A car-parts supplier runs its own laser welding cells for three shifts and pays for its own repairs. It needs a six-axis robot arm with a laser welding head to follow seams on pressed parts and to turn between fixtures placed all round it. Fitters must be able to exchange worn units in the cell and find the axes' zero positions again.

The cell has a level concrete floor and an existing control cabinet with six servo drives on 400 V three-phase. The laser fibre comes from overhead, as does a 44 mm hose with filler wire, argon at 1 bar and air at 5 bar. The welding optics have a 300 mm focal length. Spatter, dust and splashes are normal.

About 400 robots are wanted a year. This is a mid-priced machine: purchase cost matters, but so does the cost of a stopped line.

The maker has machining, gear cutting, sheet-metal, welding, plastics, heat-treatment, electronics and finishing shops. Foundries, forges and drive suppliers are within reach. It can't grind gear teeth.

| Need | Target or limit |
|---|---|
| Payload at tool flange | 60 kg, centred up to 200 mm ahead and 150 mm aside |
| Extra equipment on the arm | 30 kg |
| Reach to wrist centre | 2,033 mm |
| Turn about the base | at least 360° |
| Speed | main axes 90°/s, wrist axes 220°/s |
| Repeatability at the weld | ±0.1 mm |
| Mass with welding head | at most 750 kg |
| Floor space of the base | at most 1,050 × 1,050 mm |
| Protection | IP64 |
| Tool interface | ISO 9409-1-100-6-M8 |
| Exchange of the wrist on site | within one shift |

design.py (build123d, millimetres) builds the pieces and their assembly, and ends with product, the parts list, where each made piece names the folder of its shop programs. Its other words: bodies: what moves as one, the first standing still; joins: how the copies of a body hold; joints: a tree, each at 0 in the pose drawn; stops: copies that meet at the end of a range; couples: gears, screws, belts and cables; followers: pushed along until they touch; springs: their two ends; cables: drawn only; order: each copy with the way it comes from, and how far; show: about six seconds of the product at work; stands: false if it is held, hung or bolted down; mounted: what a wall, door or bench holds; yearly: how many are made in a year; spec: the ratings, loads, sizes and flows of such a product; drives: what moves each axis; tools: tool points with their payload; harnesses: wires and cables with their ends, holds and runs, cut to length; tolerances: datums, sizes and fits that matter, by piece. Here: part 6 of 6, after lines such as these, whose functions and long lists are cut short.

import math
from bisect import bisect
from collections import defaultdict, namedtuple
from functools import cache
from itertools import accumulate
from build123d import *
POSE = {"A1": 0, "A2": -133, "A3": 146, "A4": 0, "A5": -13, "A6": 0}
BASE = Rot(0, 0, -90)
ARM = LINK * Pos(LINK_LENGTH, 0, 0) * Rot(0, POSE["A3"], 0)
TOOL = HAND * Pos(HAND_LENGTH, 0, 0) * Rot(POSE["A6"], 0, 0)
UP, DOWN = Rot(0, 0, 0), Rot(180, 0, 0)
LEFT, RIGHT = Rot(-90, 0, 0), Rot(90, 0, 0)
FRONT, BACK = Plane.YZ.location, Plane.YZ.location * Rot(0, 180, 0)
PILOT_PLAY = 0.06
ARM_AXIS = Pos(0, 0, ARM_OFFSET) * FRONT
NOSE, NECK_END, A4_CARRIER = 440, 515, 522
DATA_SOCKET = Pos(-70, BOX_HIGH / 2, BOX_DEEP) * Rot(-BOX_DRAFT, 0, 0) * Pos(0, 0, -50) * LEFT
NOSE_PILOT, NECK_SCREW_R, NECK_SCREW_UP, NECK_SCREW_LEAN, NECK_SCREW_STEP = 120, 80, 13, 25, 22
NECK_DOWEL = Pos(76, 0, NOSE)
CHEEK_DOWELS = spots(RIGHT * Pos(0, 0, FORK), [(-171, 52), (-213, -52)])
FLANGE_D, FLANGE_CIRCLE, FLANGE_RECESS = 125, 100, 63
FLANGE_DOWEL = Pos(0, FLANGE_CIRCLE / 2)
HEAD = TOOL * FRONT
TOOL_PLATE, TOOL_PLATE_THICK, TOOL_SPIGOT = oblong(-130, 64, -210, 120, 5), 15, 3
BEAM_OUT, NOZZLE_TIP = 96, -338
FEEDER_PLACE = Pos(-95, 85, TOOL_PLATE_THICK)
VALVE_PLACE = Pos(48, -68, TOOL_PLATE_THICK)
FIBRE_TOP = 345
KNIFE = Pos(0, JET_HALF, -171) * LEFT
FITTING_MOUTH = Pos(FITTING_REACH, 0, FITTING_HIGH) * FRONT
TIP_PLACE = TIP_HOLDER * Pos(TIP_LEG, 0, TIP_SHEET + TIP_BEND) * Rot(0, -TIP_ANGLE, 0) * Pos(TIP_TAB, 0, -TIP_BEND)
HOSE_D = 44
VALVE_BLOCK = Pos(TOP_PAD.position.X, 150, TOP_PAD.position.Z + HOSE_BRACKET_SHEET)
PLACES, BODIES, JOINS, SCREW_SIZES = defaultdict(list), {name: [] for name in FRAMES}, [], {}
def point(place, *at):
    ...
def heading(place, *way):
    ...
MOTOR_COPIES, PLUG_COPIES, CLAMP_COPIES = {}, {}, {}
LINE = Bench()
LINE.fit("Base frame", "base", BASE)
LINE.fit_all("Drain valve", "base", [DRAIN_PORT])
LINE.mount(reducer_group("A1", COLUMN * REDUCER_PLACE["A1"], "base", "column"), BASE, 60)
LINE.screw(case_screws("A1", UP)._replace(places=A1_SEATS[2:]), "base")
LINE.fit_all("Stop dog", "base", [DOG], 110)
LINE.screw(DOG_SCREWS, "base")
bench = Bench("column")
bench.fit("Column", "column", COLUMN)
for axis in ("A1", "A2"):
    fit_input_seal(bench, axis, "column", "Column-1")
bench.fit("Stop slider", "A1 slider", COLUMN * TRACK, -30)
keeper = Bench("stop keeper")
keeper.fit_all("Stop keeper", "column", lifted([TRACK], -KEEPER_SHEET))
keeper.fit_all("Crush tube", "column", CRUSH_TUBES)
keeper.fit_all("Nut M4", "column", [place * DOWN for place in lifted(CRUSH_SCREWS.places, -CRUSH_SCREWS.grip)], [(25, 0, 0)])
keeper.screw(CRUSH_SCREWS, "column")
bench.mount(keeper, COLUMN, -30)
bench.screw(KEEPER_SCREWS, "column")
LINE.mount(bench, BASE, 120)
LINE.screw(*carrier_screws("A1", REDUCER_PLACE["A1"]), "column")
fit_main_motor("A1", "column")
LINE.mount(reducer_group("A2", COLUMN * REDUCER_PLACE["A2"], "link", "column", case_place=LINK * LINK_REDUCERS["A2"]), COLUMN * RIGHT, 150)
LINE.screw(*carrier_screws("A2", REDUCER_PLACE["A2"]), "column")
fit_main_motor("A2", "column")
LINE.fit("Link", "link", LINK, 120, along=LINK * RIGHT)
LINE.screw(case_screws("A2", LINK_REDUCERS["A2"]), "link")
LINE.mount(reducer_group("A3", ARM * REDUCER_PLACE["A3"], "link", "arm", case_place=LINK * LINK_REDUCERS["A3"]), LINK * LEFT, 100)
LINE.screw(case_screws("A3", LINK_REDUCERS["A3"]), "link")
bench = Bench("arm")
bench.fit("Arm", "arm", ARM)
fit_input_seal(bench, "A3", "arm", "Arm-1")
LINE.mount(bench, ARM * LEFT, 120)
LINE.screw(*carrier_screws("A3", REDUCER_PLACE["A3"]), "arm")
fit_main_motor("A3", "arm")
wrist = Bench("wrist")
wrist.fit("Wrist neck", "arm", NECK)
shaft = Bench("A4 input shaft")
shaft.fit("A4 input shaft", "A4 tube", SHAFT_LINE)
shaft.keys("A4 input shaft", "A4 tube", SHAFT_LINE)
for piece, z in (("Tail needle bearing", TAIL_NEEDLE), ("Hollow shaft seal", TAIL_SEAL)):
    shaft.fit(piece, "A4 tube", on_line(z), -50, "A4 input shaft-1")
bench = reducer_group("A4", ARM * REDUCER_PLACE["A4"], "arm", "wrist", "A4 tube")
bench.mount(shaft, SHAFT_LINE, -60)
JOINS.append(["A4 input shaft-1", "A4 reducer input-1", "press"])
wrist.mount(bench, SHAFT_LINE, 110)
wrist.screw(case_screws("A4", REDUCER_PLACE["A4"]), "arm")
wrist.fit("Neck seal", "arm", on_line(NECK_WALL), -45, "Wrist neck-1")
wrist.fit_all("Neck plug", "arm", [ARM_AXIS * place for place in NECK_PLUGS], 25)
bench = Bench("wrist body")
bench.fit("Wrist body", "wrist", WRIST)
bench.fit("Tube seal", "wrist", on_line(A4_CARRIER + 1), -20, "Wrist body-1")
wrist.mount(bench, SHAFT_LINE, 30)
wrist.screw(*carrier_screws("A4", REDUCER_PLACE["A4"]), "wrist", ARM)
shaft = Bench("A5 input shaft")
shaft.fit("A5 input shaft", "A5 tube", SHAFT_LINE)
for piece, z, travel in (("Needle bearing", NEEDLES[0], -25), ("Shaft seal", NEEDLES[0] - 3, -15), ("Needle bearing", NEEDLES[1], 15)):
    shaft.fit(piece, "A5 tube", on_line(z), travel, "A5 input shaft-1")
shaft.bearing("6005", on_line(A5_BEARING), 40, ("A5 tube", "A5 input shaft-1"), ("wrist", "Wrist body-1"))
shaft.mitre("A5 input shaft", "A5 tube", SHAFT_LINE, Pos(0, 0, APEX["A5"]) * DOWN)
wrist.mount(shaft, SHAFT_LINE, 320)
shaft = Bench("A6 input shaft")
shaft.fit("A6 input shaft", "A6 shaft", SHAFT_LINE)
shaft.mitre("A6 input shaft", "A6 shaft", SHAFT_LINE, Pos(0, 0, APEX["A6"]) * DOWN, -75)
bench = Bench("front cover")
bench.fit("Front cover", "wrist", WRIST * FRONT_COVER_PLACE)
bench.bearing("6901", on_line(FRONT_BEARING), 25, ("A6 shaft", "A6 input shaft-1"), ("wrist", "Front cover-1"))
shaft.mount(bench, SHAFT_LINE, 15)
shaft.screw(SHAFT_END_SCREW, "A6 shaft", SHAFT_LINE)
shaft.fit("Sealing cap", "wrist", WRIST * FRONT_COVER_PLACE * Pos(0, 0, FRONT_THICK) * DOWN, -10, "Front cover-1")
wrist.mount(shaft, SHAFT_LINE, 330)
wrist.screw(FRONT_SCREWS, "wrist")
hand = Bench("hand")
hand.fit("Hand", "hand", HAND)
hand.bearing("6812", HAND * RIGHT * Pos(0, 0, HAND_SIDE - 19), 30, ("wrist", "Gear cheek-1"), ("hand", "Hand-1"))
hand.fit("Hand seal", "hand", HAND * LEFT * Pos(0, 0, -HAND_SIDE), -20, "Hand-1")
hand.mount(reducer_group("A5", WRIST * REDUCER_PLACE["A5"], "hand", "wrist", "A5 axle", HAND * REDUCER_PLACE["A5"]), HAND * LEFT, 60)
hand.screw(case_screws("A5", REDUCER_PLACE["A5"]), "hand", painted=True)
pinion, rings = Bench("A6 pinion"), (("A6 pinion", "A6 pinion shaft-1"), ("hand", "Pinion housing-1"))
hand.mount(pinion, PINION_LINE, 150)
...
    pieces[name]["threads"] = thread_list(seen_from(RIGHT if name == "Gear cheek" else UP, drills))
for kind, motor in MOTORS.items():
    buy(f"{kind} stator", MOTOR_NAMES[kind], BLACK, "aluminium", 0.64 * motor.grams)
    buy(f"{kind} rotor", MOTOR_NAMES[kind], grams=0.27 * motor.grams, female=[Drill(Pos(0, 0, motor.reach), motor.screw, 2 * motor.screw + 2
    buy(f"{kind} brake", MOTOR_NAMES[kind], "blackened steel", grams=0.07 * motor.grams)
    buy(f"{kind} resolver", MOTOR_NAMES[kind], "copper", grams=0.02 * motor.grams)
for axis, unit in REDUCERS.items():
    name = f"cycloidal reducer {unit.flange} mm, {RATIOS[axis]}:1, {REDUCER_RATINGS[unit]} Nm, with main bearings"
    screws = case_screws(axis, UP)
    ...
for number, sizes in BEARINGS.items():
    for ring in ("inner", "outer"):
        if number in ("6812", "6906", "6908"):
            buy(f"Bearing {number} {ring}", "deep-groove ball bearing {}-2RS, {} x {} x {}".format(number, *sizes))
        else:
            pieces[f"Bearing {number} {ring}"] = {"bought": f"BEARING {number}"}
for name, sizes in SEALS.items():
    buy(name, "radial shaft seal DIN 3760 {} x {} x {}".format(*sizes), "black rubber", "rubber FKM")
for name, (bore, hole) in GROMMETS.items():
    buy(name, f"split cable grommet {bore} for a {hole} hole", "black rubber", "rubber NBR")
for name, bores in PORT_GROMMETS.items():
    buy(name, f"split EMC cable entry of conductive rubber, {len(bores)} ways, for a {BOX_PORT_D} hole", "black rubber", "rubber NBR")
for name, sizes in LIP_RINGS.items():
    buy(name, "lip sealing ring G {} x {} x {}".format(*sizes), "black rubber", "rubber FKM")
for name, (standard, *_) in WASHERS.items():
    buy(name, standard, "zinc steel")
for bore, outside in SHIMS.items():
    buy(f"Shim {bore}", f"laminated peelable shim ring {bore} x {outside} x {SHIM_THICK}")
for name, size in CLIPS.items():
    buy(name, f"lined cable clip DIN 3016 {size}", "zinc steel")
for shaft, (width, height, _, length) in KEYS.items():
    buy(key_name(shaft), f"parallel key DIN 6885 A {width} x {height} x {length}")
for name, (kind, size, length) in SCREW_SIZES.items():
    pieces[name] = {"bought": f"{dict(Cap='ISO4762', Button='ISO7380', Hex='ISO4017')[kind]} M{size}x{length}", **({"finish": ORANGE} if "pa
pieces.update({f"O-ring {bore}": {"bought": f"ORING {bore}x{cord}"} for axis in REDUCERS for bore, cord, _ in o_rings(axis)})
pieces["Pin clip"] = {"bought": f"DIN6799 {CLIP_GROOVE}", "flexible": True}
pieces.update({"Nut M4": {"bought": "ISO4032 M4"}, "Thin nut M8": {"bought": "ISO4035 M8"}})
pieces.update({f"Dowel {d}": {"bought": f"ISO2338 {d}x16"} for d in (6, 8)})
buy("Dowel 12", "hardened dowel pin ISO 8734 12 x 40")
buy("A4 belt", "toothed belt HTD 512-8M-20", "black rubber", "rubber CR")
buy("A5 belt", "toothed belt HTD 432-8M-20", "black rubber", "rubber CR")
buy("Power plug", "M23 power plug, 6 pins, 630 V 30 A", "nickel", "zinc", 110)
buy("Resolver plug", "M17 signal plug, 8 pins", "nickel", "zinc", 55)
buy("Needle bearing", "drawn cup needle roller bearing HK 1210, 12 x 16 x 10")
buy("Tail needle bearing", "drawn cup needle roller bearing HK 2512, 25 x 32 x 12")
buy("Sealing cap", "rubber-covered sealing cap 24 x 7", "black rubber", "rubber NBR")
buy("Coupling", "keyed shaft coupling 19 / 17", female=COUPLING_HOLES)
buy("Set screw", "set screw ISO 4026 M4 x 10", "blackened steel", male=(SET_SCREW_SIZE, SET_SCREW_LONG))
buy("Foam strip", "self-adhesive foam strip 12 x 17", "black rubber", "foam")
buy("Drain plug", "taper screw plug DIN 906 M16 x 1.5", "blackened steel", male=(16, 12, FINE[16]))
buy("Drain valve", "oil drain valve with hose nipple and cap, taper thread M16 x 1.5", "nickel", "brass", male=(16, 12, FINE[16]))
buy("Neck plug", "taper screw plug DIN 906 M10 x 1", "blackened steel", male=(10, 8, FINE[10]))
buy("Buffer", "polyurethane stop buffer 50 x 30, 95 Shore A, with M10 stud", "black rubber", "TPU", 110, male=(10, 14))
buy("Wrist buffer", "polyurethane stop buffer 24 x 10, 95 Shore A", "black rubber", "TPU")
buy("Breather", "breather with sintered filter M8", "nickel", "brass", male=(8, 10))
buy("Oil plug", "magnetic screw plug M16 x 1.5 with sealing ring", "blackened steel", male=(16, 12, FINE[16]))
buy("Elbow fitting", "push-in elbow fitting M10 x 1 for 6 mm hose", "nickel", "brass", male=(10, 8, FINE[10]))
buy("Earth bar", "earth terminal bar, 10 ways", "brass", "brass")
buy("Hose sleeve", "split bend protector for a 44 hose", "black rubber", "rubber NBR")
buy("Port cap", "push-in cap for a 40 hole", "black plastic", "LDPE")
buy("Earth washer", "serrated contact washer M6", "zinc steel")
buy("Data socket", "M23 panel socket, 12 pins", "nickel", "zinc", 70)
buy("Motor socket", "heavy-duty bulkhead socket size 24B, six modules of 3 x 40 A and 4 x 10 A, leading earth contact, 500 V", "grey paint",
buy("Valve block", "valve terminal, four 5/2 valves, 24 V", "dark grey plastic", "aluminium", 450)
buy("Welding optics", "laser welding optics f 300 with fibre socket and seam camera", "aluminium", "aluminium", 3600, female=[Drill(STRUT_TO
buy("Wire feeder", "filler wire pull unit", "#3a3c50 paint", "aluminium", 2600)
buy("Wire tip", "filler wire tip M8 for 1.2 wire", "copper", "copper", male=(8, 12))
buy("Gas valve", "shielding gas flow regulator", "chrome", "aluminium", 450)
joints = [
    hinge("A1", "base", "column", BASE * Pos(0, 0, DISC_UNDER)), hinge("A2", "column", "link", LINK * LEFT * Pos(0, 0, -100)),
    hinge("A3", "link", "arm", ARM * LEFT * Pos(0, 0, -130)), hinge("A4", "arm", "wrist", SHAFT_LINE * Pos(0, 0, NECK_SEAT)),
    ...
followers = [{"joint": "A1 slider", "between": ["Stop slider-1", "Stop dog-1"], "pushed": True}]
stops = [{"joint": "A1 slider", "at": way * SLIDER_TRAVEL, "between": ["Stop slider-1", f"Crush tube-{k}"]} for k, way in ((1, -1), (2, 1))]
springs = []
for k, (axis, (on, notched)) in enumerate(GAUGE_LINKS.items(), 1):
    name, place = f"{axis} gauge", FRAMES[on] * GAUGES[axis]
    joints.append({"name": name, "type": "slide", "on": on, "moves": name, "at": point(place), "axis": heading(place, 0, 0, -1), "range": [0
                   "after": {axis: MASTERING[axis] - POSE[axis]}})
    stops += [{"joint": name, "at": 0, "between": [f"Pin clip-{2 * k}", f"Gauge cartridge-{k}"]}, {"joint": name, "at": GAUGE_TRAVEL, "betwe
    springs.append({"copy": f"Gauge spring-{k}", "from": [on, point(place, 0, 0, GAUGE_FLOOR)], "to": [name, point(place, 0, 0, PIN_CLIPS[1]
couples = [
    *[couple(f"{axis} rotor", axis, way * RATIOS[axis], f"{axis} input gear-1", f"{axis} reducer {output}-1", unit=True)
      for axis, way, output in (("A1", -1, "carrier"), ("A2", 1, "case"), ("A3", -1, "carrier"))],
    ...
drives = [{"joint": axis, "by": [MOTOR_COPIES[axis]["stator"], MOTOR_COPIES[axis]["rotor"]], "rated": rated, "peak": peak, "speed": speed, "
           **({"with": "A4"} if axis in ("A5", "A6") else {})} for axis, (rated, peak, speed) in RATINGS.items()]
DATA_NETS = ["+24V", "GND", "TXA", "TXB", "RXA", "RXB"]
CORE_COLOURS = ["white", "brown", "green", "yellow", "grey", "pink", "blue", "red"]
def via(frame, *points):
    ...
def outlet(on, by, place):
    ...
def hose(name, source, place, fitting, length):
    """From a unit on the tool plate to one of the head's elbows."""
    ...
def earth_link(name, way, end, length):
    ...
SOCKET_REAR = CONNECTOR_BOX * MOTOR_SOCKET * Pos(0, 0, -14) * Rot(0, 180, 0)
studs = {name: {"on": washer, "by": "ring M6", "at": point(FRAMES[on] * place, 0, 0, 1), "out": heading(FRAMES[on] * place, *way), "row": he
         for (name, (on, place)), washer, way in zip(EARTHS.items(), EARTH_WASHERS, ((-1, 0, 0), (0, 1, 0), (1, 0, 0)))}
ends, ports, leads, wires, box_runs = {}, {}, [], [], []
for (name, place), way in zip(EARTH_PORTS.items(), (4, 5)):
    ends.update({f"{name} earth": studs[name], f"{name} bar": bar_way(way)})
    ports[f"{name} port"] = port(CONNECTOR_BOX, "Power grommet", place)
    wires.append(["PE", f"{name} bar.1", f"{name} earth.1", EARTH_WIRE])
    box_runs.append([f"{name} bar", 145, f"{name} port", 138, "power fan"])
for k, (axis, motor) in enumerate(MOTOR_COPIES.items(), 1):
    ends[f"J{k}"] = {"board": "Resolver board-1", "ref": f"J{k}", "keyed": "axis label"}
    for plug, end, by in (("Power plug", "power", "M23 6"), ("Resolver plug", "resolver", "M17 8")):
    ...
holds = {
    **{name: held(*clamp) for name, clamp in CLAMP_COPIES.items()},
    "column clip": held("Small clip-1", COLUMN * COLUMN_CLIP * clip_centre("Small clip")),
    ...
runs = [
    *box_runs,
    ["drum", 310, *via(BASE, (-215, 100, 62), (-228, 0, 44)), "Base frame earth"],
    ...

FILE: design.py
harnesses = [
    {"name": "Cable set", "after": SADDLES[-1], "ends": ends, "holds": holds, "runs": runs, "cables": leads, "wires": wires},
    earth_link("Socket earth", 9, outlet("Motor socket-1", "ferrule", SOCKET_REAR * Pos(0, -49)), 75),
    earth_link("Box earth", 0, studs["Connector box"], 80),
    {"name": "Data lead", "after": PLUG_COPIES["A6", "Resolver plug"][0],
     "ends": {"J7": {"board": "Resolver board-1", "ref": "J7"},
              "data": {"on": "Resolver box-1", "drawn": "Data socket-1", "by": "M23 12", "at": point(RESOLVER_BOX * DATA_SOCKET, 0, 0, -12),
                       "out": heading(RESOLVER_BOX * DATA_SOCKET, 0, 0, -1)}},
     "runs": [{"via": ["J7", 75, "data"], "cover": "twisted"}],
     "wires": [[net, f"J7.{pin}", f"data.{pin}", f"AWG24 {colour}", 0.3] for pin, (net, colour) in enumerate(zip(DATA_NETS, CORE_COLOURS), 1)]},
    {"name": "Valve lead",
     "ends": {"valves": outlet("Valve block-1", "M12 5", ARM * VALVE_BLOCK * Pos(-26, 30, 29) * BACK),
              "cell": {"by": "open", "body": "arm", "at": point(ARM, -420, 250, -60), "out": heading(ARM)}},
     "runs": [["valves", 420, *via(ARM, (-370, 215, 250), (-410, 248, 130)), "cell"]],
     "cables": [{"kind": "5x0.34 sensor cable", "d": 5.2, "from": "cell", "to": "valves", "amps": 0.4}]},
    hose("Air hose", "Wire feeder-1", FEEDER_PLACE * Pos(0, -34.4, 40) * RIGHT, 1, 215),
    {"name": "Gas feed", "after": "Gas valve-1", "runs": [["supply", 210, *via(HEAD, (-70, -30, 34)), "valve"]], "cables": [{"kind": "PU hose 6x4", "d": 6, "from": "supply", "to": "valve"}],
     "ends": {"supply": outlet("Wire feeder-1", "fitting", HEAD * FEEDER_PLACE * Pos(10, -34.7, 22) * RIGHT),
              "valve": outlet("Gas valve-1", "fitting", HEAD * VALVE_PLACE * Pos(-10, 0, 14) * BACK)}},
    hose("Gas hose", "Gas valve-1", VALVE_PLACE * Pos(8, -70, 36) * RIGHT, 2, 130),
]


def line(d, finish, *stations):
    """stations: body, frame, point and direction."""
    return {"d": d, "finish": finish, "through": [[on, point(frame, *at), heading(frame, *Vector(way).normalized())] for on, frame, at, way in stations]}


# Media hose, laser fibre and filler wire guide come with the cell. The hose brings wire, argon, air and the feeder's supply,
# and the valve terminal's air branches off it; these lines are only drawn, without what runs inside them
cables = [
    line(HOSE_D, "black rubber", ("flange", TOOL, (60, -95, 270), (0, 0, 1)), ("flange", TOOL, (-22, -95, 367), (-1, 0, -0.1)),
         ("arm", ARM, (659, -112, 297), (-4, 0, -3.4)), ("arm", ARM, (380, -122, 196), (-1, 0, -0.1)), ("arm", ARM, (146, -105, 250), (-4, 0.6, 3.4)),
         ("arm", HOSE_CENTRE, (0, 0, 0), (-1, 0, 0)), ("base", BASE, (-463, -20, 2387), (-3, 2, 0)), ("base", BASE, (-723, 170, 2182), (-4, 2.5, -7)),
         ("base", BASE, (-1029, 300, 1613), (-3, 1, -5))),
    line(22, "#d8c860 plastic", ("flange", TOOL, (BEAM_OUT, 0, FIBRE_TOP), (0, 0, 1)), ("flange", TOOL, (174, 0, 516), (1, 0, 2.1)), ("flange", TOOL, (255, 0, 689), (1, 0, 2.2))),
    line(10, "dark grey plastic", ("flange", TOOL, (165, -85, 75), (1, 0, 0)), ("flange", TOOL, (211, -80, -48), (-1, 0, -3)), ("flange", TOOL, (125, -112, -235), (-1, 0, -2.5)),
         ("flange", OPTICS * TIP_PLACE, (0, 0, 6), (0, 0, -1))),
]

# Where a dowel stands in round holes on both sides, these and the joint's register are held to a close position
DOWEL_POSITION, REGISTER_POSITION = 0.02, 0.03


def dowelled(dowels, *registers):
    """Each dowel's place lies on the joint's face, over its hole; a register is a point on its skin, with its fit."""
    features = [{"at": at, "size": size, "position": REGISTER_POSITION} for at, size in registers]
    features += [{"at": point(place, 0, 0, -4), "size": "H7", "position": DOWEL_POSITION} for place in dowels]
    return {"datums": [point(dowels[0], 0, 7, 0), *[feature["at"] for feature in features]], "features": features}


tolerances = {"Wrist body": dowelled(CHEEK_DOWELS),
              "Gear cheek": dowelled([RIGHT.inverse() * place * DOWN for place in CHEEK_DOWELS]),
              "Arm": dowelled([ARM_AXIS * NECK_DOWEL], (point(ARM_AXIS, NOSE_PILOT / 2, 0, NOSE - 3), "H7")),
              "Wrist neck": dowelled([NECK_DOWEL * DOWN], (point(UP, (NOSE_PILOT - PILOT_PLAY) / 2, 0, NOSE - 3), "h7")),
              "Tool flange": dowelled([FLANGE_DOWEL], (point(UP, FLANGE_RECESS / 2, 0, -TOOL_SPIGOT / 2), "H7")),
              "Tool plate": dowelled([FLANGE_DOWEL * DOWN], (point(UP, (FLANGE_RECESS - PILOT_PLAY) / 2, 0, -TOOL_SPIGOT / 2), "h8"))}

product = {
    "name": "Six-axis laser welding robot, 60 kg",
    "yearly": 400,
    "pieces": pieces,
    "bodies": BODIES,
    "joins": JOINS,
    "joints": joints,
    "couples": couples,
    "followers": followers,
    "stops": stops,
    "springs": springs,
    "drives": drives,
    "tools": [{"on": "Tool flange-1", "at": point(HEAD), "payload_kg": 60}],
    "harnesses": harnesses,
    "cables": cables,
    "tolerances": tolerances,
    "order": LINE.steps,
    "show": [{"move": {"A1": -25, "A2": 63, "A3": -36, "A5": -27}, "seconds": 1.5},
             {"move": {"A1": 20, "A2": 88, "A3": -76, "A5": -12}, "seconds": 2, "steady": True},
             {"move": {"A1": 32, "A4": 35, "A5": -30, "A6": -50}, "seconds": 1},
             {"move": {axis: 0 for axis in POSE}, "seconds": 1.5}],
    "stands": False,
    "mounted": ["Base frame-1"],
    # 665 kg for the robot, and an estimated 15 kg for the welding head and hose bracket
    # Covers, lids and the wrist reducers' flanges are bedded in sealant, and screws get threadlocker; neither is drawn
    "spec": {"grams": 680000, "ip": 64, "mates": [["Tool flange-1", "PCD 100"]],
             "flows": [{"of": "argon", "bar": 1, "in": point(PLACES["Elbow fitting"][1] * FITTING_MOUTH, 0, 0, -4), "out": point(OPTICS, 0, 0, NOZZLE_TIP + 4), "bore": 3},
                       {"of": "air", "bar": 5, "in": point(PLACES["Elbow fitting"][0] * FITTING_MOUTH, 0, 0, -4), "out": point(OPTICS * KNIFE, 2, 0, -3), "bore": 1}]},
}
